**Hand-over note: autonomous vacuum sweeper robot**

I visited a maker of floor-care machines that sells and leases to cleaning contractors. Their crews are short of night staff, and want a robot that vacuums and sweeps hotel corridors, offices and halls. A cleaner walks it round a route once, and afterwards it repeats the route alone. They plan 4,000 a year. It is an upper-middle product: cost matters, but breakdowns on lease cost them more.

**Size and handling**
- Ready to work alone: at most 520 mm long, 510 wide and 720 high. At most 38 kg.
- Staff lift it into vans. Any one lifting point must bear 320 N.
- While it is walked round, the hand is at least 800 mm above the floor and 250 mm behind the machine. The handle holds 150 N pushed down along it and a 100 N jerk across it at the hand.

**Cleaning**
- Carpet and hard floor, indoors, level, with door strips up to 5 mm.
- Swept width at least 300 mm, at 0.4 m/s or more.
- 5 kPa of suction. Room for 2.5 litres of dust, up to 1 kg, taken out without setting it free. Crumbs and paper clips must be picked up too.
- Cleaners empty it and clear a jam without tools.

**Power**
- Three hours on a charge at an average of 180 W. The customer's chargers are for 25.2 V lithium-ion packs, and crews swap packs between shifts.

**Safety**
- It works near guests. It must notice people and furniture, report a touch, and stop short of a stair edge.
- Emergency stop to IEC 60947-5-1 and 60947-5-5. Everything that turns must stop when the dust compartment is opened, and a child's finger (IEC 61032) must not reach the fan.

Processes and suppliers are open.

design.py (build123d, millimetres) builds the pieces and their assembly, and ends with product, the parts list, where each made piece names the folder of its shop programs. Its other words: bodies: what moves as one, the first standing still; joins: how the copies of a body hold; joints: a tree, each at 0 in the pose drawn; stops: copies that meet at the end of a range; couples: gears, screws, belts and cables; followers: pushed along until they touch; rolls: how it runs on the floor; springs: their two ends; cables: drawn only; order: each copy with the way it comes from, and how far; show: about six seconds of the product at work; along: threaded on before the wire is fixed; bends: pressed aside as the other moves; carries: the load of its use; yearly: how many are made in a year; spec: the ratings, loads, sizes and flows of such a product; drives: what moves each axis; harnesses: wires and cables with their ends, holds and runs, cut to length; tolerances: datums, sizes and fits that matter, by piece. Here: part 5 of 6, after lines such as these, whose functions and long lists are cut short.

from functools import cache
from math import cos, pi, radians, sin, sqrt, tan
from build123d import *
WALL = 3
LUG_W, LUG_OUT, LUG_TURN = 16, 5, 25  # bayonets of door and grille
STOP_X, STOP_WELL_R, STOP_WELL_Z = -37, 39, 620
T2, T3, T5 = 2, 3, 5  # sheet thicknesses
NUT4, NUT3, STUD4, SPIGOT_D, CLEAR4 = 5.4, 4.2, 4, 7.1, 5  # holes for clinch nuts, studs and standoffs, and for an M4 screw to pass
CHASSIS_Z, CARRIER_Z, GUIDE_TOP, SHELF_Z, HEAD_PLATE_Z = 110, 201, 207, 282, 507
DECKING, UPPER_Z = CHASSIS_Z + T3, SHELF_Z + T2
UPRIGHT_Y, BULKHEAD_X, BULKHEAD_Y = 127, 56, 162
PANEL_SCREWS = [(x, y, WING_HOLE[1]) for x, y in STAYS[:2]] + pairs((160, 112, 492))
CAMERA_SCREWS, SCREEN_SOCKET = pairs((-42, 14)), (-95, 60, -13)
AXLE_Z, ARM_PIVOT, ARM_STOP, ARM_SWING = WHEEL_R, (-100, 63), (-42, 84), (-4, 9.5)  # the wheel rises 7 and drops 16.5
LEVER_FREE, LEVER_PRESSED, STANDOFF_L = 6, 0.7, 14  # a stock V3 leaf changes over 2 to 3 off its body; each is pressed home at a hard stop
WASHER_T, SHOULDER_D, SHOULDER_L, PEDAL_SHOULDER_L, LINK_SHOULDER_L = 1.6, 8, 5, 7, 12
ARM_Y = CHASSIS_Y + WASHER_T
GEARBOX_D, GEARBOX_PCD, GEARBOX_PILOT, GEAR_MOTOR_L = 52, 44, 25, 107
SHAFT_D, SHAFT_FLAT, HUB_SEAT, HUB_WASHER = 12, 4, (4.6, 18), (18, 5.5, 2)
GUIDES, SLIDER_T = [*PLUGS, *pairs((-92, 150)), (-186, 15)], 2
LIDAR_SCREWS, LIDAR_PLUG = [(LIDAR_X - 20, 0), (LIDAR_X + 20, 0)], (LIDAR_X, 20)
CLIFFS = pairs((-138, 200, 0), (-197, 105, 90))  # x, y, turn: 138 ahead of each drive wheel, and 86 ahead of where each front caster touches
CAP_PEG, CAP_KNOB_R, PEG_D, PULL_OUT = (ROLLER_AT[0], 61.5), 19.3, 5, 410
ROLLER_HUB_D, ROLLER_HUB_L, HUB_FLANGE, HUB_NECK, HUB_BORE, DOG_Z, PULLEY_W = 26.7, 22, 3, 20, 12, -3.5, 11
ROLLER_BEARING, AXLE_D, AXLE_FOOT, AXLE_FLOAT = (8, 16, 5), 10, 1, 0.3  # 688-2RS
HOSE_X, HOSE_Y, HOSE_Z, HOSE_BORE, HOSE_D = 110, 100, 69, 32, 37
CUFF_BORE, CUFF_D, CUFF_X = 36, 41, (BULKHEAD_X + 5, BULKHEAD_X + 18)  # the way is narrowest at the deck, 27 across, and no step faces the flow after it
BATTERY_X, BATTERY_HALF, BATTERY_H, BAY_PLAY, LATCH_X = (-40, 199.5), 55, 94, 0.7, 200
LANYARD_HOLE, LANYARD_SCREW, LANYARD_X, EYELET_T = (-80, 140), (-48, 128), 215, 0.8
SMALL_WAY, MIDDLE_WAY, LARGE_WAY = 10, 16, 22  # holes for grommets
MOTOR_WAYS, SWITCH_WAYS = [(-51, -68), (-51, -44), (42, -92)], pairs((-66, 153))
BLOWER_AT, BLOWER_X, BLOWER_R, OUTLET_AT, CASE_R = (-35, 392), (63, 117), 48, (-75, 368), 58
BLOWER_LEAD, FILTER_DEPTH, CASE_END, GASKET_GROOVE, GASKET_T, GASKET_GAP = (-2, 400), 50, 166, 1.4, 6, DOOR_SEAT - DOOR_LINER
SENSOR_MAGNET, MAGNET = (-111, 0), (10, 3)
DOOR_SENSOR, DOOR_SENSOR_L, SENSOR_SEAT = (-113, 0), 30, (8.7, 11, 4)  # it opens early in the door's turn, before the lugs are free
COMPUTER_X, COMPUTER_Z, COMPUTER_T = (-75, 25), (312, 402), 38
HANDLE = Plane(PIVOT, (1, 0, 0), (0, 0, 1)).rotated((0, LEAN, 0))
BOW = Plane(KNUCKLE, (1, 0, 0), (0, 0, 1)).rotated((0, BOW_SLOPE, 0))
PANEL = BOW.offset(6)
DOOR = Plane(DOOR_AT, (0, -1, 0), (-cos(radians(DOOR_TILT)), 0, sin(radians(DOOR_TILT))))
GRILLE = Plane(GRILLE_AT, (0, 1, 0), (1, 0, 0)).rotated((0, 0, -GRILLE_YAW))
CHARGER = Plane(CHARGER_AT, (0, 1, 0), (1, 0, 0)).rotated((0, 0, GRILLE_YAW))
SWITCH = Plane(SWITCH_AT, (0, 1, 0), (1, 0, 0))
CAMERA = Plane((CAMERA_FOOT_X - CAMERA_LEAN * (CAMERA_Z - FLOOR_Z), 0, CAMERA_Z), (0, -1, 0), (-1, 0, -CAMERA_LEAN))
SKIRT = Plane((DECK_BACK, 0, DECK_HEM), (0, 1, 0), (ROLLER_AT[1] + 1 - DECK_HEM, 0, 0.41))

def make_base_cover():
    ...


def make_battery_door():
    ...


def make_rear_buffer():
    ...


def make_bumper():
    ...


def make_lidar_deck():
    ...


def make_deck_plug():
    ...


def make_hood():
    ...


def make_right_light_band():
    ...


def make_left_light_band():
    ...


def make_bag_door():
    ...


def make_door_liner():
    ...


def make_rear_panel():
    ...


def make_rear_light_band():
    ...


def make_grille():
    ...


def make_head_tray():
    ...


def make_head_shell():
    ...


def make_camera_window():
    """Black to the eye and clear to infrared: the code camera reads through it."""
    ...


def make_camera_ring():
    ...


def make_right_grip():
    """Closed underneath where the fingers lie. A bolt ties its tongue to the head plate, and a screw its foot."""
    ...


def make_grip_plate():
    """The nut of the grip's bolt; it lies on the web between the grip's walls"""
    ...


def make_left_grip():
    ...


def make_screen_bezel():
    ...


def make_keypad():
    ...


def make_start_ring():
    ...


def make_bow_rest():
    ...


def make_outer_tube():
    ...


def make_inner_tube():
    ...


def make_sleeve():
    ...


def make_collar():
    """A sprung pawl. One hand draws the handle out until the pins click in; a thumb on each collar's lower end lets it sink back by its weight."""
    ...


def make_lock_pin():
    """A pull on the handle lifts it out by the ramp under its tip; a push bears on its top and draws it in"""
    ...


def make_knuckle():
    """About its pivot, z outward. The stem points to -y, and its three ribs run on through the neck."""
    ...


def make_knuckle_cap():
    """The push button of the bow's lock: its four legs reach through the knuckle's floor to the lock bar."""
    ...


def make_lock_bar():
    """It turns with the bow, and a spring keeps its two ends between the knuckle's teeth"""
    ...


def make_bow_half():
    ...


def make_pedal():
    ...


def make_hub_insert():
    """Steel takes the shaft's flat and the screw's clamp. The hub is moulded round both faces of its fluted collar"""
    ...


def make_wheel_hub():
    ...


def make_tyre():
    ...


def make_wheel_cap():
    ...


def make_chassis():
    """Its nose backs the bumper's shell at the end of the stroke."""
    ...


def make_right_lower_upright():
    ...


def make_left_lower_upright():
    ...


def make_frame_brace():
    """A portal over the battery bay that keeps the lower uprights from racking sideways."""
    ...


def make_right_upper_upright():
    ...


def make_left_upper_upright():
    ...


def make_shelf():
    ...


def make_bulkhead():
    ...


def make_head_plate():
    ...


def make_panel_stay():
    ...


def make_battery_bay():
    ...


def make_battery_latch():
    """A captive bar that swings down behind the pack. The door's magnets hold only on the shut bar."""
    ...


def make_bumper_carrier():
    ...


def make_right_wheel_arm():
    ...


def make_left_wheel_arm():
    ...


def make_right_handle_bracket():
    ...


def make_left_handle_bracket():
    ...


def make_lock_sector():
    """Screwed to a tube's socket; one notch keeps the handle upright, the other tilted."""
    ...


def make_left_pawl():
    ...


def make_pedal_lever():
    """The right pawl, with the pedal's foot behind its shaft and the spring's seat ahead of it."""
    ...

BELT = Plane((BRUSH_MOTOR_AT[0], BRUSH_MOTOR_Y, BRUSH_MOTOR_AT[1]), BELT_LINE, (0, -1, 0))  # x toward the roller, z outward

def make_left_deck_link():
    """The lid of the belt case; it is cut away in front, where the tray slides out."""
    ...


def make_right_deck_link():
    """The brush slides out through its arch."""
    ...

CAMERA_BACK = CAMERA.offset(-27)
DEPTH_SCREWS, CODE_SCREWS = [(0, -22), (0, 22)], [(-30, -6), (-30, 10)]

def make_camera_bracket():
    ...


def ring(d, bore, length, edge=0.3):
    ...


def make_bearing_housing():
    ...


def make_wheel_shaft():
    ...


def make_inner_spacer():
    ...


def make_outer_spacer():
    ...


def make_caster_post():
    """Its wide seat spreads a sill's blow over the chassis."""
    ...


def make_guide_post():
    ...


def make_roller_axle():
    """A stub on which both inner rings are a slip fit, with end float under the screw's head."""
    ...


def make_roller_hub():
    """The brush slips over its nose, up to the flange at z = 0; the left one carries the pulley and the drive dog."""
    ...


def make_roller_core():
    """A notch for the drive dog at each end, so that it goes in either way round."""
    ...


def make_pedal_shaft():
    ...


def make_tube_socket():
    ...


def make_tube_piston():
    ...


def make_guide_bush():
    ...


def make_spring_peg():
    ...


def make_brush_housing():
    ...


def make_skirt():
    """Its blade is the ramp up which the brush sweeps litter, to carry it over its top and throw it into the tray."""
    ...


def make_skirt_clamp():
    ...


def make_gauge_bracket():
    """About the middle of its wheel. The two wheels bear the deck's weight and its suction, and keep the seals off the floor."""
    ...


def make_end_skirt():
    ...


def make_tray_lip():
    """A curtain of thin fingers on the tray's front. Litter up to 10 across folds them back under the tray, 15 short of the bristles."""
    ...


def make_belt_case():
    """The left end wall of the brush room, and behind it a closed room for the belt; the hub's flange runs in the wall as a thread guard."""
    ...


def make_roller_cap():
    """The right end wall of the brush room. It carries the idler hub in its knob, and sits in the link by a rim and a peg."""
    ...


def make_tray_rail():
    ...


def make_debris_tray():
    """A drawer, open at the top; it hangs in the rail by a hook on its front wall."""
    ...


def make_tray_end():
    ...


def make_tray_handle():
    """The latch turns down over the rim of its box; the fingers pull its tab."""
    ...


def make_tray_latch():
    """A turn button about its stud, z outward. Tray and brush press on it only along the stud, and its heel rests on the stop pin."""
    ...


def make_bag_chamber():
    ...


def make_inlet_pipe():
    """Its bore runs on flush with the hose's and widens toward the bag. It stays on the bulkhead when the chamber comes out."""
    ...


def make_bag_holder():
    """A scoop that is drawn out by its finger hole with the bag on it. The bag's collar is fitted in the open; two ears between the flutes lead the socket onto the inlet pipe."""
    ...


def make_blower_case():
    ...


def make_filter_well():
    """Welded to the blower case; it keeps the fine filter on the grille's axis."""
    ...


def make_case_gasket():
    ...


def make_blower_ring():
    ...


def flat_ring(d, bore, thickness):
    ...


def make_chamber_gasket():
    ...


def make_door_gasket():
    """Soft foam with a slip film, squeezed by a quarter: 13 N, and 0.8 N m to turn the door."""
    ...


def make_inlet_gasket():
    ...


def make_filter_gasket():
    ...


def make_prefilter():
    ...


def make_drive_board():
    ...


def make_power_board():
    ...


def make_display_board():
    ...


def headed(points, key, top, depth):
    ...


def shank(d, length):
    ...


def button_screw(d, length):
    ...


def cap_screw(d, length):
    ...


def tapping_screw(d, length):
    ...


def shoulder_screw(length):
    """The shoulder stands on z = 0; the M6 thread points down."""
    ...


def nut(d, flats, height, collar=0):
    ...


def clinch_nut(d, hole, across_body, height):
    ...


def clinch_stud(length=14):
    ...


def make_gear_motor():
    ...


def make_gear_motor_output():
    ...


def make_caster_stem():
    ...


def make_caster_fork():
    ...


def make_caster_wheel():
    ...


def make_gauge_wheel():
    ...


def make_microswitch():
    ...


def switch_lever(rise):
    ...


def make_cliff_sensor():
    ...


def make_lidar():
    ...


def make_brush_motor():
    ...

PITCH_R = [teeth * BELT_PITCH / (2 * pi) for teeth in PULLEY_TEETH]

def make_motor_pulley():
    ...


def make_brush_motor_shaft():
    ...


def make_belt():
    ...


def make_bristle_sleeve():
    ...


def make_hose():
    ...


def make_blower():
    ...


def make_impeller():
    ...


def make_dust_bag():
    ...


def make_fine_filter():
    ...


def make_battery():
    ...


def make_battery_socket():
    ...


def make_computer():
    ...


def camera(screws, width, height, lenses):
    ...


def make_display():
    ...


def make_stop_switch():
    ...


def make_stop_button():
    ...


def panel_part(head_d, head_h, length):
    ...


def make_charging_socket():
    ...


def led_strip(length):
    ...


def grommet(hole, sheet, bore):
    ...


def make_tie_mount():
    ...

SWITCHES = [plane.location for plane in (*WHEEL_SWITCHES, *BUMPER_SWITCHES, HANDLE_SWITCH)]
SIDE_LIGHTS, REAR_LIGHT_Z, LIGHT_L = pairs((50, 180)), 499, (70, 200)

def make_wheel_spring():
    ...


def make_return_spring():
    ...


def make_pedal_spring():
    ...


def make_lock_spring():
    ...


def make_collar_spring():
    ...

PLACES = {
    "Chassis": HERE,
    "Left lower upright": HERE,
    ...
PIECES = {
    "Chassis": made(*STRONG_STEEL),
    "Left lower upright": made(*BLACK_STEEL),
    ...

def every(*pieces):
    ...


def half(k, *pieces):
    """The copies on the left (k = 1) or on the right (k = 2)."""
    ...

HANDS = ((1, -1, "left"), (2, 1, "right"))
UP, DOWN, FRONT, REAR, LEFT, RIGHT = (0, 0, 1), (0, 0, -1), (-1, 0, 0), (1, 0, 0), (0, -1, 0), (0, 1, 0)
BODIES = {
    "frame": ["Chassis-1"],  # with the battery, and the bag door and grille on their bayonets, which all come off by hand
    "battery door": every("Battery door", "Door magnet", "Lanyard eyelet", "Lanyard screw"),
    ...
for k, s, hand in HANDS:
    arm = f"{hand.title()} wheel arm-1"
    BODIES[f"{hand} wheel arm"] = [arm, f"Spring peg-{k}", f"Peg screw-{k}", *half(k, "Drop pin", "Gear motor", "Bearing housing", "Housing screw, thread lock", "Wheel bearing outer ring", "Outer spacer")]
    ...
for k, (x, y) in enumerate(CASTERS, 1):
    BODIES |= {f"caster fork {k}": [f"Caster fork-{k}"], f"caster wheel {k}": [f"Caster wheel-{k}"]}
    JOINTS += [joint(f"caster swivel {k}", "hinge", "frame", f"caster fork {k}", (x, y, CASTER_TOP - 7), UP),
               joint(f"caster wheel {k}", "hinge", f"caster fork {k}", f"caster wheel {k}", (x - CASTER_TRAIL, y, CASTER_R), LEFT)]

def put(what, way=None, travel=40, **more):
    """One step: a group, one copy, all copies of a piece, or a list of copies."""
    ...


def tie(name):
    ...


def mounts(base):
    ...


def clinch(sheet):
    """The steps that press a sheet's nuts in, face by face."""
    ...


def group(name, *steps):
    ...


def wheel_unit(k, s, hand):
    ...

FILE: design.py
def wheel(k, s, hand):
    out = (0, s, 0)
    return [group(f"{hand} tyred wheel", put(f"Hub insert-{k}"), put(f"Wheel hub-{k}", out), put(f"Tyre-{k}", out)), put(f"@{hand} tyred wheel", out), *(put(f"{piece}-{k}", out) for piece in ("Hub washer", "Hub screw, thread lock", "Wheel cap"))]


def spindle(k, s, hand):
    out, inside = (0, s, 0), (0, -s, 0)
    bearings = [[f"Roller bearing {which} ring-{n}" for which in ("outer", "inner")] for n in (2 * k - 1, 2 * k)]
    drive = [put("Drive dog", REAR), put("Roller pulley", out)] if s < 0 else []
    return [group(f"{hand} spindle", put(f"Roller hub-{k}"), put(bearings[0], inside), put(bearings[1], out), *drive, put(f"Roller axle-{k}", out), put(f"Bearing screw, thread lock-{k}", inside)),
            group(f"{hand} link", put(f"{hand.title()} deck link"), put(half(k, "Latch stud", "Latch stop"), inside))]


def gauge(k, s, hand):
    return [group(f"{hand} gauge", put(f"Gauge axle-{k}"), *(put(f"Gauge {piece}-{k}", LEFT) for piece in ("wheel", "washer", "bracket", "nut")))]


def handle_foot(k, s, hand):
    inside, bolt = (0, -s, 0), HANDLE.x_dir * s
    switch = [put(["Microswitch-5", "Pressed switch lever-3"], inside), put("Handle switch screw", inside)] if s < 0 else []
    return [
        group(f"{hand} handle foot", put(f"Tube socket-{k}"), put(f"Outer tube-{k}", HANDLE.z_dir, 80), put(f"Socket bolt-{k}", bolt, 50), put(f"Socket nut-{k}", -bolt),
              put(f"Lock sector-{k}", inside), put(half(k, "Sector screw, thread lock"), inside), put(half(k, "Tilt washer"), inside), put(f"{hand.title()} handle bracket", inside), put(half(k, "Tilt pivot screw", "Tilt stop screw"), inside), *switch),
        put(f"@{hand} handle foot", UP, 200),
    ]


def upright(k, s, hand):
    out = (0, s, 0)
    return [
        group(f"{hand} upright", *clinch(f"{hand.title()} lower upright"), put(half(k, "Switch nut"), (0, -s, 0)), put(f"Fixed spigot-{k}", REAR), mounts(f"{hand.title()} lower upright"),
              put([f"Microswitch-{k + 2}", f"Pressed switch lever-{k}"], out), put(half(k, "Bumper switch screw"), out)),
        put(f"@{hand} upright", UP, 120),
    ]


def telescope(k, s, hand):
    out, along = (0, s, 0), HANDLE.z_dir
    return [
        group(f"{hand} collar", put(f"Collar-{k}"), put(f"Lock pin-{k}", (0, -s, 0))),
        group(f"{hand} telescope", put(f"Inner tube-{k}"), put(f"Tube piston-{k}", -along, 50), put(f"Piston pin-{k}", out), put(f"Sleeve-{k}", along, 100), put(f"Knuckle-{k}", along),
              put(f"Knuckle pin-{k}", out, aside={f"Sleeve-{k}": list(along * -40)}), put(f"Collar spring-{k}", out), put(f"@{hand} collar", out), put(f"Collar pivot pin-{k}", HANDLE.x_dir, 45)),
    ]


def each_side(*pieces, inward=False):
    return [put(half(k, piece), (0, -s if inward else s, 0)) for piece in pieces for k, s, _ in HANDS]


def both_sides(steps):
    return [step for hand in HANDS for step in steps(*hand)]


def bayonet(what, plane, away):
    return put(what, path=[list(plane.z_dir * 7), list(Vector(away) * 60)], turn={"at": list(plane.origin), "axis": list(plane.z_dir), "angle": LUG_TURN})


ORDER = [
    *clinch("Chassis"), put(every("Standoff") + every("Spring peg")[2:], DOWN, 70), put(["Fixed spigot-3", *every("Peg screw")[2:]], UP), put("Grommet", UP), mounts("Chassis"),
    put("Caster post", DOWN, 70), put("Caster screw, thread lock", UP), put("Guide post", UP), put("Post screw, thread lock", DOWN, 70), put("Cliff sensor", UP), put("Cliff screw", UP),
    put(["Microswitch-1", "Switch lever-1"], DOWN), put(["Microswitch-2", "Switch lever-2"], DOWN), *each_side("Wheel switch screw", inward=True),
    *(put([f"Caster {part}-{k}" for part in ("stem", "fork", "wheel")], DOWN) for k in range(1, 5)),
    *both_sides(spindle), *both_sides(gauge),
    group("brush drive", put(every("Brush motor", "Brush motor shaft")), put("Motor pulley", LEFT), put("Pulley set screw, thread lock", BELT.x_dir), put("Belt case", LEFT), put("Brush motor screw, thread lock", LEFT),
          put("End skirt-1", LEFT), put("@left spindle", LEFT), put("Belt", in_place="threaded"), put("@left link", LEFT), put(["Axle screw, thread lock-1", "Belt case screw-1"], LEFT)),
    group("brush roller", put("Roller core"), put("Bristle sleeve", RIGHT, 350)),
    group("roller cap", put("Roller cap"), put("End skirt-2", RIGHT), put("@right spindle", LEFT), put("Axle screw, thread lock-2", RIGHT)),
    group("tray", put("Debris tray"), put("Tray end", RIGHT), put("Tray handle", LEFT), put("Tray lip", FRONT)),
    group("brush deck", put("Brush housing"), put("Tray rail", DOWN), put("Skirt", REAR), put("Skirt clamp", REAR), put("Skirt screw, nylon patch", -SKIRT.z_dir),
          put("@left gauge", UP), put("@right gauge", UP), put("Gauge screw", UP), put("@right link", RIGHT), put("Link screw", RIGHT), put("@brush drive", LEFT, 90), put("Long link screw", LEFT),
          put("@brush roller", RIGHT, PULL_OUT), put("@roller cap", RIGHT), put("@tray", LEFT, PULL_OUT), *each_side("Tray latch", "Latch washer", "Latch nut")),
    put("@brush deck", DOWN, 120), *each_side("Deck pivot screw", "Deck stop screw"),
    *(put(half(k, "Deck nut"), path=[[0, -s * 10, 0], [-40, 0, 0], [0, 0, -80]]) for k, s, _ in HANDS),
    *both_sides(wheel_unit), *both_sides(wheel),
    group("battery bay", put("Battery bay"), put("Bar stop", FRONT), *(put(piece, REAR) for piece in ("Battery latch", "Bar washer", "Bar wave washer", "Bar pivot screw")), put("Bar nut", FRONT)),
    put("Battery socket", UP), put("Socket screw", UP), put("@battery bay", UP), put("Bay screw", UP), put(tie("bay wall")["tie"], RIGHT), put(tie("bay top")["tie"], UP),
    put(every("Drive board", "Power board"), UP, 100), put("Board screw", UP),
    *both_sides(handle_foot), put("Bracket screw", UP),
    group("foot pedal", put("Pedal lever"), put("Pedal", UP), put("Pedal screw", DOWN), put("Moving spigot-3", DOWN)),
    put("Pedal shaft", RIGHT, 360), put("Pedal washer", RIGHT), put("@foot pedal", path=[[0, 6, 0], [130, 0, 0]]), put("Left pawl", LEFT), *each_side("Pawl washer", "Pawl screw, thread lock"),
    put("Pedal stop screw", RIGHT), put("Pedal nut", LEFT), put("Pedal spring", FRONT, 25),
    *both_sides(upright), put("Foot screw", UP), put("Motor grommet", UP), put("Frame brace", UP, 110), put("Brace screw", REAR),
    group("carrier", put("Bumper carrier"), put(every("Moving spigot")[:2], FRONT)),
    put(every("Slide washer")[:len(GUIDES)], UP), put("@carrier", UP, 140), put(every("Return spring")[:2], UP, 110), put(every("Slide washer")[len(GUIDES):], UP),
    put("Guide bush", UP), put("Guide screw", UP), put("Lidar deck", path=[[0, 0, 15], [-20, 0, 0], [0, 0, 70]]), put("Deck screw", UP), put("Deck plug", UP),
    group("shelf", *clinch("Shelf"), mounts("Shelf"), put("Lidar", DOWN), put("Lidar screw", UP), put("Stay pin", DOWN)),
    group("left pillar", *clinch("Left upper upright")),
    group("right pillar", *clinch("Right upper upright"), mounts("Right upper upright"), *(put(piece, -DOOR.z_dir) for piece in ("Sensor clinch nut", "Door sensor", "Sensor nut"))),
    put("@shelf", UP, 220), put("@left pillar", UP), put("@right pillar", UP), put("Shelf screw", UP),
    group("blower case", put("Blower case"), put("Filter well", GRILLE.z_dir)),
    group("suction unit", *clinch("Bulkhead"), put("Case stud", FRONT), put("Chamber stud", REAR), put("Chamber gasket", FRONT), mounts("Bulkhead"), put("Blower ring-1", REAR),
          put(every("Blower", "Impeller"), REAR), put("Blower ring-2", REAR), put("Case gasket", REAR, 80), put("@blower case", REAR, 80), put("Case nut", REAR), put("Case grommet-1", REAR),
          put("Inlet pipe", REAR), put("Inlet nut", REAR)),
    put("@suction unit", UP, 240), put("Bulkhead screw", UP), put("Computer", RIGHT), put("Computer screw", RIGHT), put(every("Front grommet", "Rear grommet"), UP, 20),
    group("head plate", put("Head plate"), put("Side LED strip", DOWN), put("Rear LED strip", REAR)),
    put("@head plate", UP), put("Plate screw", UP),
    group("base cover", put("Base cover"), put("Rear buffer", REAR)),
    put("@base cover", HANDLE.z_dir, 460), put("Cover screw", UP),

    group("rear panel", put("Rear panel"), put("Rear light band", UP), put("Main switch", REAR), put("Panel nut-1", FRONT), put("Charging socket", CHARGER.z_dir), put("Panel nut-2", -CHARGER.z_dir),
          put("Panel stay", FRONT), put(every("Panel screw")[:2], FRONT), put("Stay screw", REAR), put("Stay nut", FRONT)),
    put("@rear panel", path=[[0, 0, 7], list(HANDLE.z_dir * 185), [130, 0, 0]]), put(every("Panel screw")[2:], FRONT, 300),
    group("console", put("Screen bezel"), put("Display", -PANEL.z_dir), put("Keypad", -PANEL.z_dir), put("Start ring", PANEL.z_dir), put("Display board", -PANEL.z_dir), put("Display board screw", -PANEL.z_dir)),
    group("head top", put("Head shell"), put(every("Stop switch", "Stop button"), UP, 80), put("Stop nut", DOWN), put("Bow rest", UP), put("@console", PANEL.z_dir), put("Camera window", FRONT, 120), put("Camera ring", CAMERA.z_dir)),
    group("cameras", *clinch("Camera bracket"), put(every("Depth camera", "Code camera"), CAMERA.z_dir), put("Camera screw", -CAMERA.z_dir)),
    *(group(f"{hand} grip", put(f"{hand.title()} grip"), put(f"Grip plate-{k}", (0, -s, 0))) for k, s, hand in HANDS),
    group("head", put("Head tray"), mounts("Head tray"), put("@cameras", UP), put("Camera foot screw", DOWN), put("Head grommet", UP),
          put("@head top", CAMERA.y_dir, 130), put("Shell screw", DOWN, 140), put("@left grip", LEFT), put("@right grip", RIGHT)),
    put("@head", UP), put(every("Tray screw")[:2], path=[[0, 0, -20], [-180, 0, 0]]), *(put(f"Tray screw-{k + 2}", path=[[0, 0, -100], [0, s * 90, 0]]) for k, s, _ in HANDS),
    put(every("Tray screw")[4:], DOWN, 180), put("Grip washer", DOWN), put("Grip bolt, nylon patch", DOWN, 140), put("Grip screw", DOWN), put("Upright grommet", RIGHT),
    put("Hose", in_place="threaded"), put(every("Hose clip", "Cuff clip"), in_place="opened"),  # with only the hood off, a hand reaches the cuff past the bulkhead's right edge
    put("Bag chamber", FRONT, 260), put("Chamber screw", FRONT, 240), put("Chamber nut", FRONT, 240), put("Inlet gasket", FRONT, 240),
    group("hood", put("Hood"), put(every("Left light band", "Right light band"), UP), put("Door gasket-1", -DOOR.z_dir)),
    put("@hood", FRONT, 360), put("Hood screw", DOOR.z_dir), put("Prefilter", FRONT, 280),
    group("bag", put("Bag holder"), put("Dust bag", FRONT, 240)), put("@bag", FRONT, 280),
    put("Bumper", FRONT, 240), put("Bumper screw", DOWN, 190),  # comes off alone, and lays both boards open
    *both_sides(telescope),
    group("bow", put("Bow half-2"), put("Bow half-1", BOW.z_dir)),
    group("handle", put("@bow"), *each_side("Lock spring", "Lock bar"), put("@left telescope", LEFT), put("@right telescope", RIGHT), *each_side("Knuckle bolt", inward=True), *each_side("Disc springs", "Knuckle nut", "Knuckle cap")),
    put("@handle", HANDLE.z_dir, 380),
    group("filter", put("Fine filter"), put("Filter gasket", -GRILLE.z_dir)),
    put("@filter", GRILLE.z_dir, 70), bayonet("Grille", GRILLE, REAR),
    group("bag door", put("Door liner"), put("Sensor magnet", DOOR.z_dir), put("Bag door", DOOR.z_dir), put("Door gasket-2", -DOOR.z_dir)),
    bayonet("@bag door", DOOR, DOOR.z_dir),
    put("Battery", REAR, 290),  # past the open latch
    group("battery door", put("Battery door"), put("Door magnet", FRONT), put("Lanyard eyelet", FRONT), put("Lanyard screw", FRONT)),
    put("@battery door", REAR, 50),
]


# ---- Wiring
BOARD_LINK = "MAIN_OUT GND +5V PRECHARGE CANH CANL STOP_SENSE BAT_SENSE FAN_PWM FAN_TACH CLIFF_R DROP_R BUMP_R CLIFF_FR DRIVE_ON CHARGE_SENSE"
STOP_LINK = "+12V STOP_A +12V STOP_B"
KEY_LINK = "+12V GND KEY_START KEY_LEFT KEY_RIGHT LIGHT"


def motor_nets(motor):
    return f"{motor}_U {motor}_V {motor}_W GND +5V {motor}_HALL1 {motor}_HALL2 {motor}_HALL3"


def socket(board, reference):
    return {"board": f"{board} board-1", "ref": reference}


def end(copy, by, place, out, row=REAR, **more):
    return {"on": copy, "by": by, "at": list(place), "out": list(out), "row": list(row), **more}


def grip(piece, k=1):
    """A strain-relief grommet, closed round the bundle once the plugs are through."""
    plane = Plane(PLACES[piece][k - 1])
    return {"by": f"{piece}-{k}", "at": list(plane.offset(1).origin), "along": list(plane.z_dir), "after": f"{piece}-{k}"}


def covered(cover, *via):
    return {"via": list(via), "cover": cover}


def wires(nets, start, finish, size, amps, first=1):
    """One wire for each net, from pin `first` onward to pin 1 onward."""
    colour = lambda k, net: "black" if net == "GND" else "red" if net[0] in "+V" else ("yellow", "green", "blue", "white", "orange", "grey")[k % 6]
    return [[net, f"{start}.{first + k}", f"{finish}.{1 + k}", f"{size} {colour(k, net)}", amps] for k, net in enumerate(nets.split())]


def harness(name, after, ends, holds, runs, leads=(), usb=()):
    cables = [{"kind": "USB cable", "d": 3.5, "from": a, "to": b, "amps": 0.6} for a, b in usb]
    return {"name": name, "after": after, "ends": ends, "holds": holds, "runs": runs, "wires": list(leads), "cables": cables}


def jumper(name, a, b, way, *leads):
    return harness(name, "Board screw-1", {"a": a, "b": b}, {}, [["a", *way, "b"]], wires(leads[0], "a", "b", *leads[1:]))


def motor_lead(motor, k, plug, lead, *way, **holds):
    # The three plugs are alike and have no key of their own; only their labels tell them apart
    nets = motor_nets(motor)
    leads = wires(nets, "plug", "motor", "AWG22 silicone", 2.5)[:3] + wires(nets, "plug", "motor", "AWG26 silicone", 0.02)[3:]
    return harness(f"{motor.title()} motor lead", "Foot screw-1", {"plug": socket("Drive", plug) | {"keyed": "by a label on the plug"}, "motor": lead}, {"grip": grip("Motor grommet", k), **holds},
                   [covered("braid", "motor", *way, "plug")], leads)


def switch_tabs(k, sideways=None):
    plane = Plane(SWITCHES[k - 1])
    if sideways:
        return end(f"Microswitch-{k}", "flag", plane.from_local_coords((0, -10)), sideways, plane.x_dir, pitch=10)
    return end(f"Microswitch-{k}", "spade 4.8", plane.from_local_coords((0, -8)), -plane.y_dir, plane.x_dir, pitch=10)


def cliff_lead(k):
    return end(f"Cliff sensor-{k}", "lead", (*CLIFFS[k - 1][:2], DECKING + 14), UP)


def sensor_loom(k, s, hand):
    letter = hand[0].upper()
    ends = {"plug": socket("Drive", "J3") if s < 0 else socket("Power", "J8"), "cliff": cliff_lead(k), "drop": switch_tabs(k, (0, -s, 0)), "bump": switch_tabs(k + 2)}
    holds = {"front": tie(f"{hand} front")}
    runs = [["plug", 115, [-138, s * 165, 160], "cliff"], ["plug", 80, "bump"], ["plug", 95, [-132, s * 124, 156], [-110, s * 135, 130], "front"],
            ["front", 120, [-72, s * 146, 124], [*SWITCH_WAYS[k - 1], CHASSIS_Z], [-72, s * 134, 74], "drop"]]
    leads = wires(f"+5V CLIFF_{letter} GND", "plug", "cliff", "AWG26", 0.02) + wires(f"DROP_{letter} GND", "plug", "drop", "AWG24", 0.01, 4) + wires(f"BUMP_{letter} GND", "plug", "bump", "AWG24", 0.01, 6)
    if s < 0:
        ends["handle"], holds["middle"], holds["rear"] = switch_tabs(5), tie("left middle"), tie("left rear")
        runs.append(["front", 90, [-45, -143, 123], "middle", 140, [65, -140, 122], [95, -130, 123], "rear", 85, [164, -135, 132], "handle"])
        leads += wires("HANDLE GND", "plug", "handle", "AWG24", 0.01, 8)
    ends = {name: place if name in ("cliff", "drop") else place | {"after": "Foot screw-1"} for name, place in ends.items()}
    return harness(f"{hand.title()} sensors", "Wheel switch screw-4", ends, holds, runs, leads)


def light_jumper(k, s, hand):
    x, y = SIDE_LIGHTS[k - 1]
    ends = {"side": end(f"Side LED strip-{k}", "solder", (x + LIGHT_L[0] / 2, y, HEAD_PLATE_Z - 1.5), REAR, RIGHT), "rear": end("Rear LED strip-1", "solder", (PANEL_SCREWS[2][0] + 1.5, s * LIGHT_L[1] / 2, REAR_LIGHT_Z), (0, s, 0), UP)}
    holds = {"tape": {"by": "tape", "on": "Head plate-1", "at": [104, s * 174, HEAD_PLATE_Z - 1.2], "along": [1, -s, 0]}}
    return harness(f"{hand.title()} light jumper", "Rear LED strip-1", ends, holds, [["side", 22, "tape", 115, [130, s * 148, 503], [150, s * 144, 501], [165, s * 138, 500], "rear"]], wires("BAND_PLUS BAND_MINUS", "side", "rear", "AWG26", 0.15))


def port(by, x, **more):
    return end("Computer-1", by, (x, PORT_Y, COMPUTER_Z[1]), UP, **more)


# Rails. VBAT: 25.2 V from the pack, 14 A at most, 15 A fuse. Behind the relays K1 and K2, in series: VM (10 A fuse) for the drive
# board's three bridges, and FAN_24V (8 A) for the blower's own driver. Each relay's coil current passes one of the stop button's two
# contacts, and K1's also the bag door's reed switch, so that nothing turns with door or hood off. The controller closes K1 on 50 ohms
# and a PTC, 0.5 A, and K2 once VM has risen; if it doesn't rise, K1 opens again. It reads a welded contact of either from VM, and
# a missing bag from the blower's speed. A charger on the socket holds both relays open.
# Behind the main switch (3 A): MAIN_OUT, from which come +12V, 3 A (computer, relay coils, light bands) on the power board,
# and 12 V for the gates, +5V (Hall and cliff sensors) and +3V3 on the drive board; so the bridges still short the windings and
# brake after a stop. CHARGE: 5 A through a fuse and a diode.
# Drive board: brush motor J5, wheel motors J6 and J7, each with its Hall encoder in its lead; left cliff, drop, bumper and
# handle switches J3; left front cliff J4; right sensors, blower speed and CAN come over the board link.
# The handle switch reports that the handle stands upright. The bumper switches are held closed at rest, so a broken lead reads as a hit.
# Computer: lidar, both cameras and display on USB; keys and dimmer on the display board, all but the lidar in the head loom.
PORT_Y, STOP_PLUG, DOOR_PLUG, HEAD_ON = UPRIGHT_Y + 28, (18, UPRIGHT_Y + 8, 455), (-5, UPRIGHT_Y - 8, 384), {"after": "Grip screw-1"}
HARNESSES = [
    jumper("Battery lead", socket("Power", "J1"), end("Battery socket-1", "lead", (BATTERY_X[0] - 11, 0, DECKING + 28), UP, RIGHT), [110, [-62, 25, 185]], "GND VBAT", "AWG14 silicone", 14),
    jumper("Motor supply", socket("Power", "J2"), socket("Drive", "J1"), [70, [-88, 15, 168]], "VM GND", "AWG16 silicone", 7),
    jumper("Board link", socket("Power", "J7"), socket("Drive", "J2"), [80, [-150, 20, 164]], BOARD_LINK, "AWG24", 0.1),
    jumper("Left front cliff lead", socket("Drive", "J4"), cliff_lead(3), [110, [-186, -70, 165]], "+5V CLIFF_FL GND", "AWG26", 0.02),
    jumper("Right front cliff lead", socket("Power", "J9"), cliff_lead(4), [95, [-186, 82, 162]], "+5V CLIFF_FR GND", "AWG26", 0.02),
    motor_lead("LEFT", 1, "J6", end("Gear motor-1", "lead", (0, GEAR_MOTOR_L - ARM_Y, AXLE_Z), RIGHT), 145, [-15, -32, 55], [-48, -52, 62], "grip", 110, [-64, -63, 172]),
    motor_lead("RIGHT", 2, "J7", end("Gear motor-2", "lead", (0, ARM_Y - GEAR_MOTOR_L, AXLE_Z), LEFT), 165, [-20, 15, 58], [-50, -30, 74], "grip", 115, [-64, -30, 172]),
    motor_lead("BRUSH", 3, "J5", end("Brush motor-1", "lead", BELT.offset(-66).origin, RIGHT), 130, [72, -58, 68], [44, -74, 70], "grip", 110, [32, -104, 162], "tie", 105, [-65, -108, 176], tie=tie("left upright")),
    *(make(*hand) for make in (sensor_loom, light_jumper) for hand in HANDS),
    harness("Rear loom", "Computer screw-1",
            {"fan plug": socket("Power", "J3") | {"fitted_in_place": True}, "charge plug": socket("Power", "J4"), "main plug": socket("Power", "J6"), "blower": end("Blower-1", "lead", (BLOWER_X[1], *BLOWER_LEAD), REAR, UP),
             "charger": end("Charging socket-1", "flag", CHARGER.offset(-20).origin, DOWN, CHARGER.x_dir, pitch=7), "main": end("Main switch-1", "flag", SWITCH.offset(-22).origin, RIGHT, UP, pitch=7)},
            {"wall": tie("bay wall"), "top": tie("bay top"), "grip": grip("Rear grommet"), "case": {"by": "Case grommet-1", "at": [CASE_END - 1.5, *BLOWER_LEAD], "along": REAR}},
            [["fan plug", 95, [-62, 82, 184], "wall"], ["charge plug", 90, [-62, 70, 180], "wall"], ["main plug", 130, [-76, 90, 188], "wall"], covered("tape", "wall", 135, [42, 62, 220], "top", 105, [142, 34, 236], "grip"),
             covered("tape", "grip", 150, [170, 36, 360], [182, 12, 398], "case", 48, "blower"), ["grip", 115, [160, 64, 325], "charger"], ["grip", 145, [178, 50, 335], "main"]],
            [["FAN_24V", "fan plug.1", "blower.1", "AWG18 red", 6], ["FAN_PWM", "fan plug.2", "blower.2", "AWG24 blue", 0.01], ["GND", "fan plug.3", "blower.3", "AWG18 black", 6], ["FAN_TACH", "fan plug.4", "blower.4", "AWG24 yellow", 0.01],
             *wires("CHARGE GND", "charge plug", "charger", "AWG18", 5), *wires("MAIN_IN MAIN_OUT", "main plug", "main", "AWG22", 1.4)]),
    harness("Front loom", "Computer screw-1",
            {"plug": socket("Power", "J5"), "computer": port("Micro-Fit 2x2", 15), "stop": end("Right upper upright-1", "JST SM 4", STOP_PLUG, DOWN, mates="Head loom.stop"),
             "door": end("Right upper upright-1", "JST SM 2", DOOR_PLUG, REAR, UP, mates="Door sensor lead.plug")},
            {"tie": tie("right upright"), "grip": grip("Front grommet"), "wall": tie("bulkhead")},
            [covered("tape", "plug", 150, [-60, 116, 212], [-38, 135, 238], "tie", 90, [36, 156, 250], "grip", 92, "wall"),
             covered("twisted", "wall", 110, [44, 158, 415], [28, 158, 436], "computer"), ["wall", 90, [40, 144, 410], "stop"], ["wall", 90, [46, 134, 398], "door"]],
            [*wires("+12V GND", "plug", "computer", "AWG20", 2.2), *wires("+12V GND CANH CANL", "plug", "computer", "AWG24", 0.05)[2:], *wires(STOP_LINK, "plug", "stop", "AWG24", 0.04, 5)[1:],
             ["+12V", "plug.5", "door.1", "AWG24 red", 0.04], ["DOOR_SHUT", "door.2", "stop.1", "AWG24 orange", 0.04]]),
    harness("Door sensor lead", "Computer screw-1",
            {"sensor": end("Door sensor-1", "lead", (PLACES["Door sensor"][0] * Pos(0, 0, DOOR_SENSOR_L)).position, -DOOR.z_dir, RIGHT), "plug": end("Right upper upright-1", "JST SM 2", DOOR_PLUG, FRONT, UP, mates="Front loom.door")},
            {"tie": tie("pillar")}, [["sensor", 75, "tie", 45, "plug"]], wires("+12V DOOR_SHUT", "sensor", "plug", "AWG26", 0.04)),
    harness("Lidar cable", "Computer screw-1",
            {"lidar": end("Lidar-1", "micro USB", (*LIDAR_PLUG, SHELF_Z), UP, exit=RIGHT), "computer": end("Computer-1", "USB-A", (COMPUTER_X[0], PORT_Y, COMPUTER_Z[0] + 15), FRONT, UP)},
            {"tie": tie("shelf")}, [["lidar", 85, "tie", 100, [-138, 148, 312], "computer"]], usb=[("lidar", "computer")]),
    harness("Head loom", "Camera foot screw-1",
            {"depth": end("Depth camera-1", "USB-C", CAMERA_BACK.from_local_coords((12.5, -32, 10)), LEFT, CAMERA.y_dir),
             "code": end("Code camera-1", "micro USB", CAMERA_BACK.from_local_coords((-41, 2, 10)), RIGHT, CAMERA.y_dir, exit=list(-CAMERA.z_dir)),
             "display": end("Display-1", "USB-C", PANEL.from_local_coords(SCREEN_SOCKET), -PANEL.z_dir, RIGHT), "keys": socket("Display", "J1"), "dimmer": socket("Display", "J2"),
             "button": end("Stop switch-1", "spade 2.8", (STOP_X, 0, STOP_WELL_Z - 42), DOWN, pitch=5.5),
             **{f"{name} port": port("USB-A", x, keyed="any port serves", **HEAD_ON) for name, x in (("depth", -61), ("code", -42), ("display", -23))}, "key port": port("JST PH 6", -3, **HEAD_ON),
             "stop": end("Right upper upright-1", "JST SM 4", STOP_PLUG, UP, mates="Front loom.stop", **HEAD_ON),
             "band": end("Side LED strip-2", "JST ZH 2", (SIDE_LIGHTS[1][0] - 30, SIDE_LIGHTS[1][1], HEAD_PLATE_Z - 2), DOWN, **HEAD_ON)},
            {"head": grip("Head grommet"), "upright": grip("Upright grommet"), "neck": tie("neck"), "floor": tie("console")},
            [["depth", 115, [-70, -55, 560], "neck", 115, [8, -15, 552], [-2, 30, 562], "head"], ["code", 150, [-15, 50, 580], "head"], ["display", 150, [25, 52, 572], "head"], ["keys", 110, [128, 42, 545], "floor"],
             ["dimmer", 110, [128, 14, 545], "floor", 90, [10, 40, 548], "head"], ["button", 110, [-26, 20, 545], "head"], covered("braid", "head", 120, [-14, 62, 482], "upright"),
             *(["upright", length, f"{name} port"] for name, length in (("depth", 75), ("code", 63), ("display", 59), ("key", 85))), ["upright", 70, [5, 146, 482], "stop"], ["upright", 95, [0, 170, 476], "band"]],
            [*wires(KEY_LINK, "keys", "key port", "AWG26", 0.25), *wires("BAND_PLUS BAND_MINUS", "dimmer", "band", "AWG26", 0.2), *wires(STOP_LINK.replace("+12V", "DOOR_SHUT", 1), "stop", "button", "AWG24", 0.04)],
            [(name, f"{name} port") for name in ("depth", "code", "display")]),
]


def copies(name, piece):
    return [place * piece for place in PLACES[name]]


if __name__ == "__main__":
    assembly = Compound(children=[
        PLACES["Chassis"][0] * make_chassis(),  # Chassis-1
        PLACES["Left lower upright"][0] * make_left_lower_upright(),  # Left lower upright-1
        PLACES["Right lower upright"][0] * make_right_lower_upright(),  # Right lower upright-1
        PLACES["Frame brace"][0] * make_frame_brace(),  # Frame brace-1
        PLACES["Left upper upright"][0] * make_left_upper_upright(),  # Left upper upright-1
        PLACES["Right upper upright"][0] * make_right_upper_upright(),  # Right upper upright-1
        PLACES["Shelf"][0] * make_shelf(),  # Shelf-1
        PLACES["Bulkhead"][0] * make_bulkhead(),  # Bulkhead-1
        PLACES["Head plate"][0] * make_head_plate(),  # Head plate-1
        *copies("Panel stay", make_panel_stay()),  # Panel stay
        *copies("Clinch nut", clinch_nut(4, NUT4, 7.9, 2)),  # Clinch nut
        *copies("Foot screw", button_screw(4, 8)),  # Foot screw
        *copies("Brace screw", button_screw(4, 8)),  # Brace screw
        *copies("Shelf screw", button_screw(4, 8)),  # Shelf screw
        *copies("Bulkhead screw", button_screw(4, 8)),  # Bulkhead screw
        *copies("Stay pin", clinch_stud(8)),  # Stay pin
        *copies("Plate screw", button_screw(4, 8)),  # Plate screw
        *copies("Caster post", make_caster_post()),  # Caster post
        *copies("Caster screw, thread lock", button_screw(8, 16)),  # Caster screw, thread lock
        *copies("Caster stem", make_caster_stem()),  # Caster stem
        *copies("Caster fork", make_caster_fork()),  # Caster fork
        *copies("Caster wheel", make_caster_wheel()),  # Caster wheel
        PLACES["Left wheel arm"][0] * make_left_wheel_arm(),  # Left wheel arm-1
        PLACES["Right wheel arm"][0] * make_right_wheel_arm(),  # Right wheel arm-1
        *copies("Arm washer", flat_ring(16, 8.4, WASHER_T)),  # Arm washer
        *copies("Arm pivot screw", shoulder_screw(SHOULDER_L)),  # Arm pivot screw
        *copies("Arm stop screw", shoulder_screw(SHOULDER_L)),  # Arm stop screw
        *copies("Arm pad screw", shoulder_screw(SHOULDER_L)),  # Arm pad screw
        *copies("Arm nut", nut(6, 10, 5.2)),  # Arm nut
        *copies("Drop pin", cap_screw(3, 16)),  # Drop pin
        *copies("Peg screw", tapping_screw(4.2, 13)),  # Peg screw
        *copies("Spring peg", make_spring_peg()),  # Spring peg
        *copies("Wheel spring", make_wheel_spring()),  # Wheel spring
        *copies("Gear motor", make_gear_motor()),  # Gear motor
        *copies("Gear motor output", make_gear_motor_output()),  # Gear motor output
        *copies("Bearing housing", make_bearing_housing()),  # Bearing housing
        *copies("Housing screw, thread lock", cap_screw(4, 16)),  # Housing screw, thread lock
        *copies("Wheel bearing outer ring", ring(28, 17.6, 8)),  # Wheel bearing outer ring
        *copies("Wheel bearing inner ring", flat_ring(17.1, 12, 8)),  # Wheel bearing inner ring
        *copies("Outer spacer", make_outer_spacer()),  # Outer spacer
        *copies("Inner spacer", make_inner_spacer()),  # Inner spacer
        *copies("Wheel shaft", make_wheel_shaft()),  # Wheel shaft
        *copies("Hub insert", make_hub_insert()),  # Hub insert
        *copies("Wheel hub", make_wheel_hub()),  # Wheel hub
        *copies("Tyre", make_tyre()),  # Tyre
        *copies("Hub washer", flat_ring(*HUB_WASHER)),  # Hub washer
        *copies("Hub screw, thread lock", button_screw(5, 10)),  # Hub screw, thread lock
        *copies("Wheel cap", make_wheel_cap()),  # Wheel cap
        PLACES["Brush housing"][0] * make_brush_housing(),  # Brush housing-1
        PLACES["Left deck link"][0] * make_left_deck_link(),  # Left deck link-1
        PLACES["Right deck link"][0] * make_right_deck_link(),  # Right deck link-1
        *copies("Link screw", tapping_screw(4.2, 13)),  # Link screw
        *copies("Long link screw", tapping_screw(4.2, 32)),  # Long link screw
        *copies("Deck pivot screw", shoulder_screw(LINK_SHOULDER_L)),  # Deck pivot screw
        *copies("Deck stop screw", shoulder_screw(LINK_SHOULDER_L)),  # Deck stop screw
        *copies("Deck nut", nut(6, 10, 5.2)),  # Deck nut
        PLACES["Skirt"][0] * make_skirt(),  # Skirt-1
        PLACES["Skirt clamp"][0] * make_skirt_clamp(),  # Skirt clamp-1
        *copies("Skirt screw, nylon patch", button_screw(3, 8)),  # Skirt screw, nylon patch
        *copies("Gauge bracket", make_gauge_bracket()),  # Gauge bracket
        *copies("Gauge screw", tapping_screw(4.2, 13)),  # Gauge screw
        *copies("Gauge wheel", make_gauge_wheel()),  # Gauge wheel
        *copies("Gauge axle", shoulder_screw(LINK_SHOULDER_L)),  # Gauge axle
        *copies("Gauge washer", flat_ring(12, 6.4, WASHER_T)),  # Gauge washer
        *copies("Gauge nut", nut(6, 10, 5.2)),  # Gauge nut
        *copies("End skirt", make_end_skirt()),  # End skirt
        PLACES["Roller cap"][0] * make_roller_cap(),  # Roller cap-1
        *copies("Roller axle", make_roller_axle()),  # Roller axle
        *copies("Axle screw, thread lock", button_screw(5, 10)),  # Axle screw, thread lock
        *copies("Bearing screw, thread lock", button_screw(5, 10)),  # Bearing screw, thread lock
        PLACES["Roller core"][0] * make_roller_core(),  # Roller core-1
        *copies("Roller hub", make_roller_hub()),  # Roller hub
        PLACES["Drive dog"][0] * ring(3, 0, 8),  # Drive dog-1
        PLACES["Bristle sleeve"][0] * make_bristle_sleeve(),  # Bristle sleeve-1
        *copies("Roller bearing outer ring", ring(16, 11.6, ROLLER_BEARING[2], 0.2)),  # Roller bearing outer ring
        *copies("Roller bearing inner ring", flat_ring(11.1, 8, ROLLER_BEARING[2])),  # Roller bearing inner ring
        PLACES["Roller pulley"][0] * flat_ring(2 * PITCH_R[1] - 0.5, HUB_NECK, PULLEY_W),  # Roller pulley-1
        PLACES["Motor pulley"][0] * make_motor_pulley(),  # Motor pulley-1
        PLACES["Pulley set screw, thread lock"][0] * headed([*shank(3, 5), (0, 0)], 1.5, 0, 2),  # Pulley set screw, thread lock-1
        PLACES["Belt"][0] * make_belt(),  # Belt-1
        PLACES["Belt case"][0] * make_belt_case(),  # Belt case-1
        PLACES["Belt case screw"][0] * tapping_screw(4.2, 13),  # Belt case screw-1
        PLACES["Brush motor"][0] * make_brush_motor(),  # Brush motor-1
        PLACES["Brush motor shaft"][0] * make_brush_motor_shaft(),  # Brush motor shaft-1
        *copies("Brush motor screw, thread lock", button_screw(3, 8)),  # Brush motor screw, thread lock
        PLACES["Debris tray"][0] * make_debris_tray(),  # Debris tray-1
        PLACES["Tray lip"][0] * make_tray_lip(),  # Tray lip-1
        PLACES["Tray end"][0] * make_tray_end(),  # Tray end-1
        PLACES["Tray handle"][0] * make_tray_handle(),  # Tray handle-1
        PLACES["Tray rail"][0] * make_tray_rail(),  # Tray rail-1
        *copies("Tray latch", make_tray_latch()),  # Tray latch
        *copies("Latch stud", clinch_stud(15)),  # Latch stud
        *copies("Latch stop", clinch_stud(8)),  # Latch stop
        *copies("Latch nut", nut(4, 7, 3.2, 1.8)),  # Latch nut
        *copies("Latch washer", flat_ring(7.6, 5, 1.8)),  # Latch washer
        PLACES["Hose"][0] * make_hose(),  # Hose-1
        PLACES["Hose clip"][0] * flat_ring(HOSE_D + 1.6, HOSE_D - 0.4, 9),  # Hose clip-1
        PLACES["Cuff clip"][0] * flat_ring(CUFF_D + 1.6, CUFF_D - 0.4, 9),  # Cuff clip-1
        PLACES["Bag chamber"][0] * make_bag_chamber(),  # Bag chamber-1
        *copies("Chamber screw", button_screw(4, 8)),  # Chamber screw
        PLACES["Chamber stud"][0] * clinch_stud(),  # Chamber stud-1
        PLACES["Chamber nut"][0] * nut(4, 7, 3.2, 1.8),  # Chamber nut-1
        PLACES["Chamber gasket"][0] * make_chamber_gasket(),  # Chamber gasket-1
        PLACES["Inlet pipe"][0] * make_inlet_pipe(),  # Inlet pipe-1
        *copies("Inlet nut", nut(4, 7, 3.2, 1.8)),  # Inlet nut
        PLACES["Inlet gasket"][0] * make_inlet_gasket(),  # Inlet gasket-1
        PLACES["Bag holder"][0] * make_bag_holder(),  # Bag holder-1
        PLACES["Dust bag"][0] * make_dust_bag(),  # Dust bag-1
        PLACES["Prefilter"][0] * make_prefilter(),  # Prefilter-1
        *copies("Door gasket", make_door_gasket()),  # Door gasket
        PLACES["Blower"][0] * make_blower(),  # Blower-1
        PLACES["Impeller"][0] * make_impeller(),  # Impeller-1
        *copies("Blower ring", make_blower_ring()),  # Blower ring
        PLACES["Blower case"][0] * make_blower_case(),  # Blower case-1
        PLACES["Case gasket"][0] * make_case_gasket(),  # Case gasket-1
        *copies("Case stud", clinch_stud()),  # Case stud
        *copies("Case nut", nut(4, 7, 3.2, 1.8)),  # Case nut
        PLACES["Filter well"][0] * make_filter_well(),  # Filter well-1
        PLACES["Filter gasket"][0] * make_filter_gasket(),  # Filter gasket-1
        PLACES["Fine filter"][0] * make_fine_filter(),  # Fine filter-1
        PLACES["Battery bay"][0] * make_battery_bay(),  # Battery bay-1
        *copies("Bay screw", button_screw(4, 8)),  # Bay screw
        PLACES["Battery socket"][0] * make_battery_socket(),  # Battery socket-1
        *copies("Socket screw", button_screw(4, 12)),  # Socket screw
        PLACES["Battery"][0] * make_battery(),  # Battery-1
        PLACES["Battery latch"][0] * make_battery_latch(),  # Battery latch-1
        PLACES["Bar stop"][0] * clinch_stud(8),  # Bar stop-1
        PLACES["Bar washer"][0] * flat_ring(16, 8.4, WASHER_T),  # Bar washer-1
        PLACES["Bar wave washer"][0] * flat_ring(12.5, 8.3, SHOULDER_L - T3 - WASHER_T),  # Bar wave washer-1
        PLACES["Bar pivot screw"][0] * shoulder_screw(SHOULDER_L),  # Bar pivot screw-1
        PLACES["Bar nut"][0] * nut(6, 10, 5.2),  # Bar nut-1
        PLACES["Battery door"][0] * make_battery_door(),  # Battery door-1
        *copies("Door magnet", ring(MAGNET[0], 0, MAGNET[1], 0.15)),  # Door magnet
        PLACES["Lanyard eyelet"][0] * flat_ring(10, 4.5, EYELET_T),  # Lanyard eyelet-1
        PLACES["Lanyard screw"][0] * tapping_screw(4.2, 13),  # Lanyard screw-1
        *copies("Standoff", flat_ring(NUT3, 3, STANDOFF_L)),  # Standoff
        PLACES["Drive board"][0] * make_drive_board(),  # Drive board-1
        PLACES["Power board"][0] * make_power_board(),  # Power board-1
        *copies("Board screw", button_screw(3, 8)),  # Board screw
        PLACES["Computer"][0] * make_computer(),  # Computer-1
        *copies("Computer screw", button_screw(4, 8)),  # Computer screw
        PLACES["Lidar"][0] * make_lidar(),  # Lidar-1
        *copies("Lidar screw", button_screw(3, 8)),  # Lidar screw
        *copies("Cliff sensor", make_cliff_sensor()),  # Cliff sensor
        *copies("Cliff screw", button_screw(3, 8)),  # Cliff screw
        *copies("Microswitch", make_microswitch()),  # Microswitch
        *copies("Switch lever", switch_lever(LEVER_FREE)),  # Switch lever
        *copies("Pressed switch lever", switch_lever(LEVER_PRESSED)),  # Pressed switch lever
        *copies("Switch nut", clinch_nut(3, NUT3, 6.3, 1.5)),  # Switch nut
        *copies("Wheel switch screw", cap_screw(3, 14)),  # Wheel switch screw
        *copies("Bumper switch screw", cap_screw(3, 14)),  # Bumper switch screw
        *copies("Handle switch screw", cap_screw(3, 14)),  # Handle switch screw
        *copies("Guide post", make_guide_post()),  # Guide post
        *copies("Post screw, thread lock", button_screw(4, 12)),  # Post screw, thread lock
        *copies("Guide bush", make_guide_bush()),  # Guide bush
        *copies("Slide washer", flat_ring(24, 8.4, SLIDER_T)),  # Slide washer
        *copies("Guide screw", cap_screw(4, 16)),  # Guide screw
        *copies("Deck screw", cap_screw(4, 20)),  # Deck screw
        PLACES["Bumper carrier"][0] * make_bumper_carrier(),  # Bumper carrier-1
        PLACES["Bumper"][0] * make_bumper(),  # Bumper-1
        *copies("Bumper screw", tapping_screw(4.2, 13)),  # Bumper screw
        *copies("Return spring", make_return_spring()),  # Return spring
        *copies("Fixed spigot", flat_ring(SPIGOT_D, 4, 10)),  # Fixed spigot
        *copies("Moving spigot", flat_ring(SPIGOT_D, 4, 10)),  # Moving spigot
        PLACES["Lidar deck"][0] * make_lidar_deck(),  # Lidar deck-1
        *copies("Deck plug", make_deck_plug()),  # Deck plug
        PLACES["Base cover"][0] * make_base_cover(),  # Base cover-1
        *copies("Cover screw", button_screw(4, 8)),  # Cover screw
        *copies("Rear buffer", make_rear_buffer()),  # Rear buffer
        PLACES["Hood"][0] * make_hood(),  # Hood-1
        *copies("Hood screw", button_screw(4, 8)),  # Hood screw
        PLACES["Bag door"][0] * make_bag_door(),  # Bag door-1
        PLACES["Door liner"][0] * make_door_liner(),  # Door liner-1
        PLACES["Door sensor"][0] * ring(6, 0, DOOR_SENSOR_L),  # Door sensor-1
        PLACES["Sensor clinch nut"][0] * clinch_nut(6, *SENSOR_SEAT),  # Sensor clinch nut-1
        PLACES["Sensor nut"][0] * nut(6, 10, 5.2),  # Sensor nut-1
        PLACES["Sensor magnet"][0] * ring(MAGNET[0], 0, MAGNET[1], 0.15),  # Sensor magnet-1
        PLACES["Rear panel"][0] * make_rear_panel(),  # Rear panel-1
        *copies("Panel screw", tapping_screw(4.2, 13)),  # Panel screw
        *copies("Stay screw", cap_screw(4, 12)),  # Stay screw
        *copies("Stay nut", nut(4, 7, 3.2, 1.8)),  # Stay nut
        PLACES["Grille"][0] * make_grille(),  # Grille-1
        PLACES["Main switch"][0] * panel_part(19, 3, 22),  # Main switch-1
        PLACES["Charging socket"][0] * make_charging_socket(),  # Charging socket-1
        *copies("Panel nut", nut(16, 19, 3)),  # Panel nut
        PLACES["Left light band"][0] * make_left_light_band(),  # Left light band-1
        PLACES["Right light band"][0] * make_right_light_band(),  # Right light band-1
        PLACES["Rear light band"][0] * make_rear_light_band(),  # Rear light band-1

        *copies("Side LED strip", led_strip(LIGHT_L[0])),  # Side LED strip
        PLACES["Rear LED strip"][0] * led_strip(LIGHT_L[1]),  # Rear LED strip-1
        PLACES["Head tray"][0] * make_head_tray(),  # Head tray-1
        *copies("Tray screw", tapping_screw(4.2, 13)),  # Tray screw
        PLACES["Head shell"][0] * make_head_shell(),  # Head shell-1
        *copies("Shell screw", tapping_screw(4.2, 13)),  # Shell screw
        PLACES["Left grip"][0] * make_left_grip(),  # Left grip-1
        PLACES["Right grip"][0] * make_right_grip(),  # Right grip-1
        *copies("Grip screw", tapping_screw(4.2, 38)),  # Grip screw
        *copies("Grip bolt, nylon patch", cap_screw(6, 130)),  # Grip bolt, nylon patch
        *copies("Grip washer", flat_ring(18, 6.4, WASHER_T)),  # Grip washer
        *copies("Grip plate", make_grip_plate()),  # Grip plate
        PLACES["Camera window"][0] * make_camera_window(),  # Camera window-1
        PLACES["Camera ring"][0] * make_camera_ring(),  # Camera ring-1
        PLACES["Camera bracket"][0] * make_camera_bracket(),  # Camera bracket-1
        *copies("Camera foot screw", button_screw(4, 8)),  # Camera foot screw
        PLACES["Depth camera"][0] * camera(DEPTH_SCREWS, 25, 88, (-28, 0, 28)),  # Depth camera-1
        PLACES["Code camera"][0] * camera(CODE_SCREWS, 22, 28, (0,)),  # Code camera-1
        *copies("Camera screw", button_screw(3, 8)),  # Camera screw
        PLACES["Stop switch"][0] * make_stop_switch(),  # Stop switch-1
        PLACES["Stop button"][0] * make_stop_button(),  # Stop button-1
        PLACES["Stop nut"][0] * nut(22, 27, 5),  # Stop nut-1
        PLACES["Screen bezel"][0] * make_screen_bezel(),  # Screen bezel-1
        PLACES["Display"][0] * make_display(),  # Display-1
        PLACES["Keypad"][0] * make_keypad(),  # Keypad-1
        PLACES["Start ring"][0] * make_start_ring(),  # Start ring-1
        PLACES["Display board"][0] * make_display_board(),  # Display board-1
        *copies("Display board screw", tapping_screw(2.9, 9.5)),  # Display board screw
        *copies("Bow rest", make_bow_rest()),  # Bow rest
        PLACES["Left handle bracket"][0] * make_left_handle_bracket(),  # Left handle bracket-1
        PLACES["Right handle bracket"][0] * make_right_handle_bracket(),  # Right handle bracket-1
        *copies("Bracket screw", button_screw(4, 8)),  # Bracket screw
        *copies("Tube socket", make_tube_socket()),  # Tube socket
        *copies("Lock sector", make_lock_sector()),  # Lock sector
        *copies("Sector screw, thread lock", button_screw(6, 16)),  # Sector screw, thread lock
        *copies("Tilt washer", flat_ring(16, 8.4, WASHER_T)),  # Tilt washer
        *copies("Tilt pivot screw", shoulder_screw(SHOULDER_L)),  # Tilt pivot screw
        *copies("Tilt stop screw", shoulder_screw(SHOULDER_L)),  # Tilt stop screw
        *copies("Socket bolt", cap_screw(4, 45)),  # Socket bolt
        *copies("Socket nut", nut(4, 7, 3.2, 1.8)),  # Socket nut
        *copies("Outer tube", make_outer_tube()),  # Outer tube
        *copies("Inner tube", make_inner_tube()),  # Inner tube
        *copies("Tube piston", make_tube_piston()),  # Tube piston
        *copies("Piston pin", ring(3, 0, 26)),  # Piston pin
        *copies("Sleeve", make_sleeve()),  # Sleeve
        *copies("Collar", make_collar()),  # Collar
        *copies("Lock pin", make_lock_pin()),  # Lock pin
        *copies("Collar pivot pin", ring(3, 0, 40)),  # Collar pivot pin
        *copies("Collar spring", make_collar_spring()),  # Collar spring
        *copies("Knuckle", make_knuckle()),  # Knuckle
        *copies("Knuckle pin", ring(3, 0, 22)),  # Knuckle pin
        *copies("Bow half", make_bow_half()),  # Bow half
        *copies("Lock bar", make_lock_bar()),  # Lock bar
        *copies("Lock spring", make_lock_spring()),  # Lock spring
        *copies("Knuckle bolt", cap_screw(5, 40)),  # Knuckle bolt
        *copies("Disc springs", flat_ring(10, 5.2, 2)),  # Disc springs
        *copies("Knuckle nut", nut(5, 8, 4.7, 1.5)),  # Knuckle nut
        *copies("Knuckle cap", make_knuckle_cap()),  # Knuckle cap
        PLACES["Pedal lever"][0] * make_pedal_lever(),  # Pedal lever-1
        PLACES["Left pawl"][0] * make_left_pawl(),  # Left pawl-1
        PLACES["Pedal shaft"][0] * make_pedal_shaft(),  # Pedal shaft-1
        *copies("Pawl washer", flat_ring(15, 5.3, 1.2)),  # Pawl washer
        *copies("Pawl screw, thread lock", button_screw(5, 10)),  # Pawl screw, thread lock
        PLACES["Pedal spring"][0] * make_pedal_spring(),  # Pedal spring-1
        PLACES["Pedal washer"][0] * flat_ring(16, 8.4, WASHER_T),  # Pedal washer-1
        PLACES["Pedal stop screw"][0] * shoulder_screw(PEDAL_SHOULDER_L),  # Pedal stop screw-1
        PLACES["Pedal nut"][0] * nut(6, 10, 5.2),  # Pedal nut-1
        PLACES["Pedal"][0] * make_pedal(),  # Pedal-1
        *copies("Pedal screw", tapping_screw(4.2, 16)),  # Pedal screw
        *copies("Motor grommet", grommet(MIDDLE_WAY, T3, 5.5)),  # Motor grommet
        PLACES["Front grommet"][0] * grommet(MIDDLE_WAY, T2, 5),  # Front grommet-1
        PLACES["Rear grommet"][0] * grommet(LARGE_WAY, T2, 7.5),  # Rear grommet-1
        PLACES["Head grommet"][0] * grommet(LARGE_WAY, WALL, 9),  # Head grommet-1
        PLACES["Upright grommet"][0] * grommet(LARGE_WAY, T2, 9),  # Upright grommet-1
        *copies("Grommet", grommet(SMALL_WAY, T3, 6)),  # Grommet
        PLACES["Case grommet"][0] * grommet(SMALL_WAY, WALL, 4),  # Case grommet-1
        *copies("Tie mount", make_tie_mount()),  # Tie mount
    ])

product = {
    "name": "Autonomous vacuum sweeper robot",
    "yearly": 4000,
    "pieces": {name: piece if "bought" in piece else {"folder": name.lower().replace(" ", "_"), **piece} for name, piece in PIECES.items()},
    "bodies": BODIES,
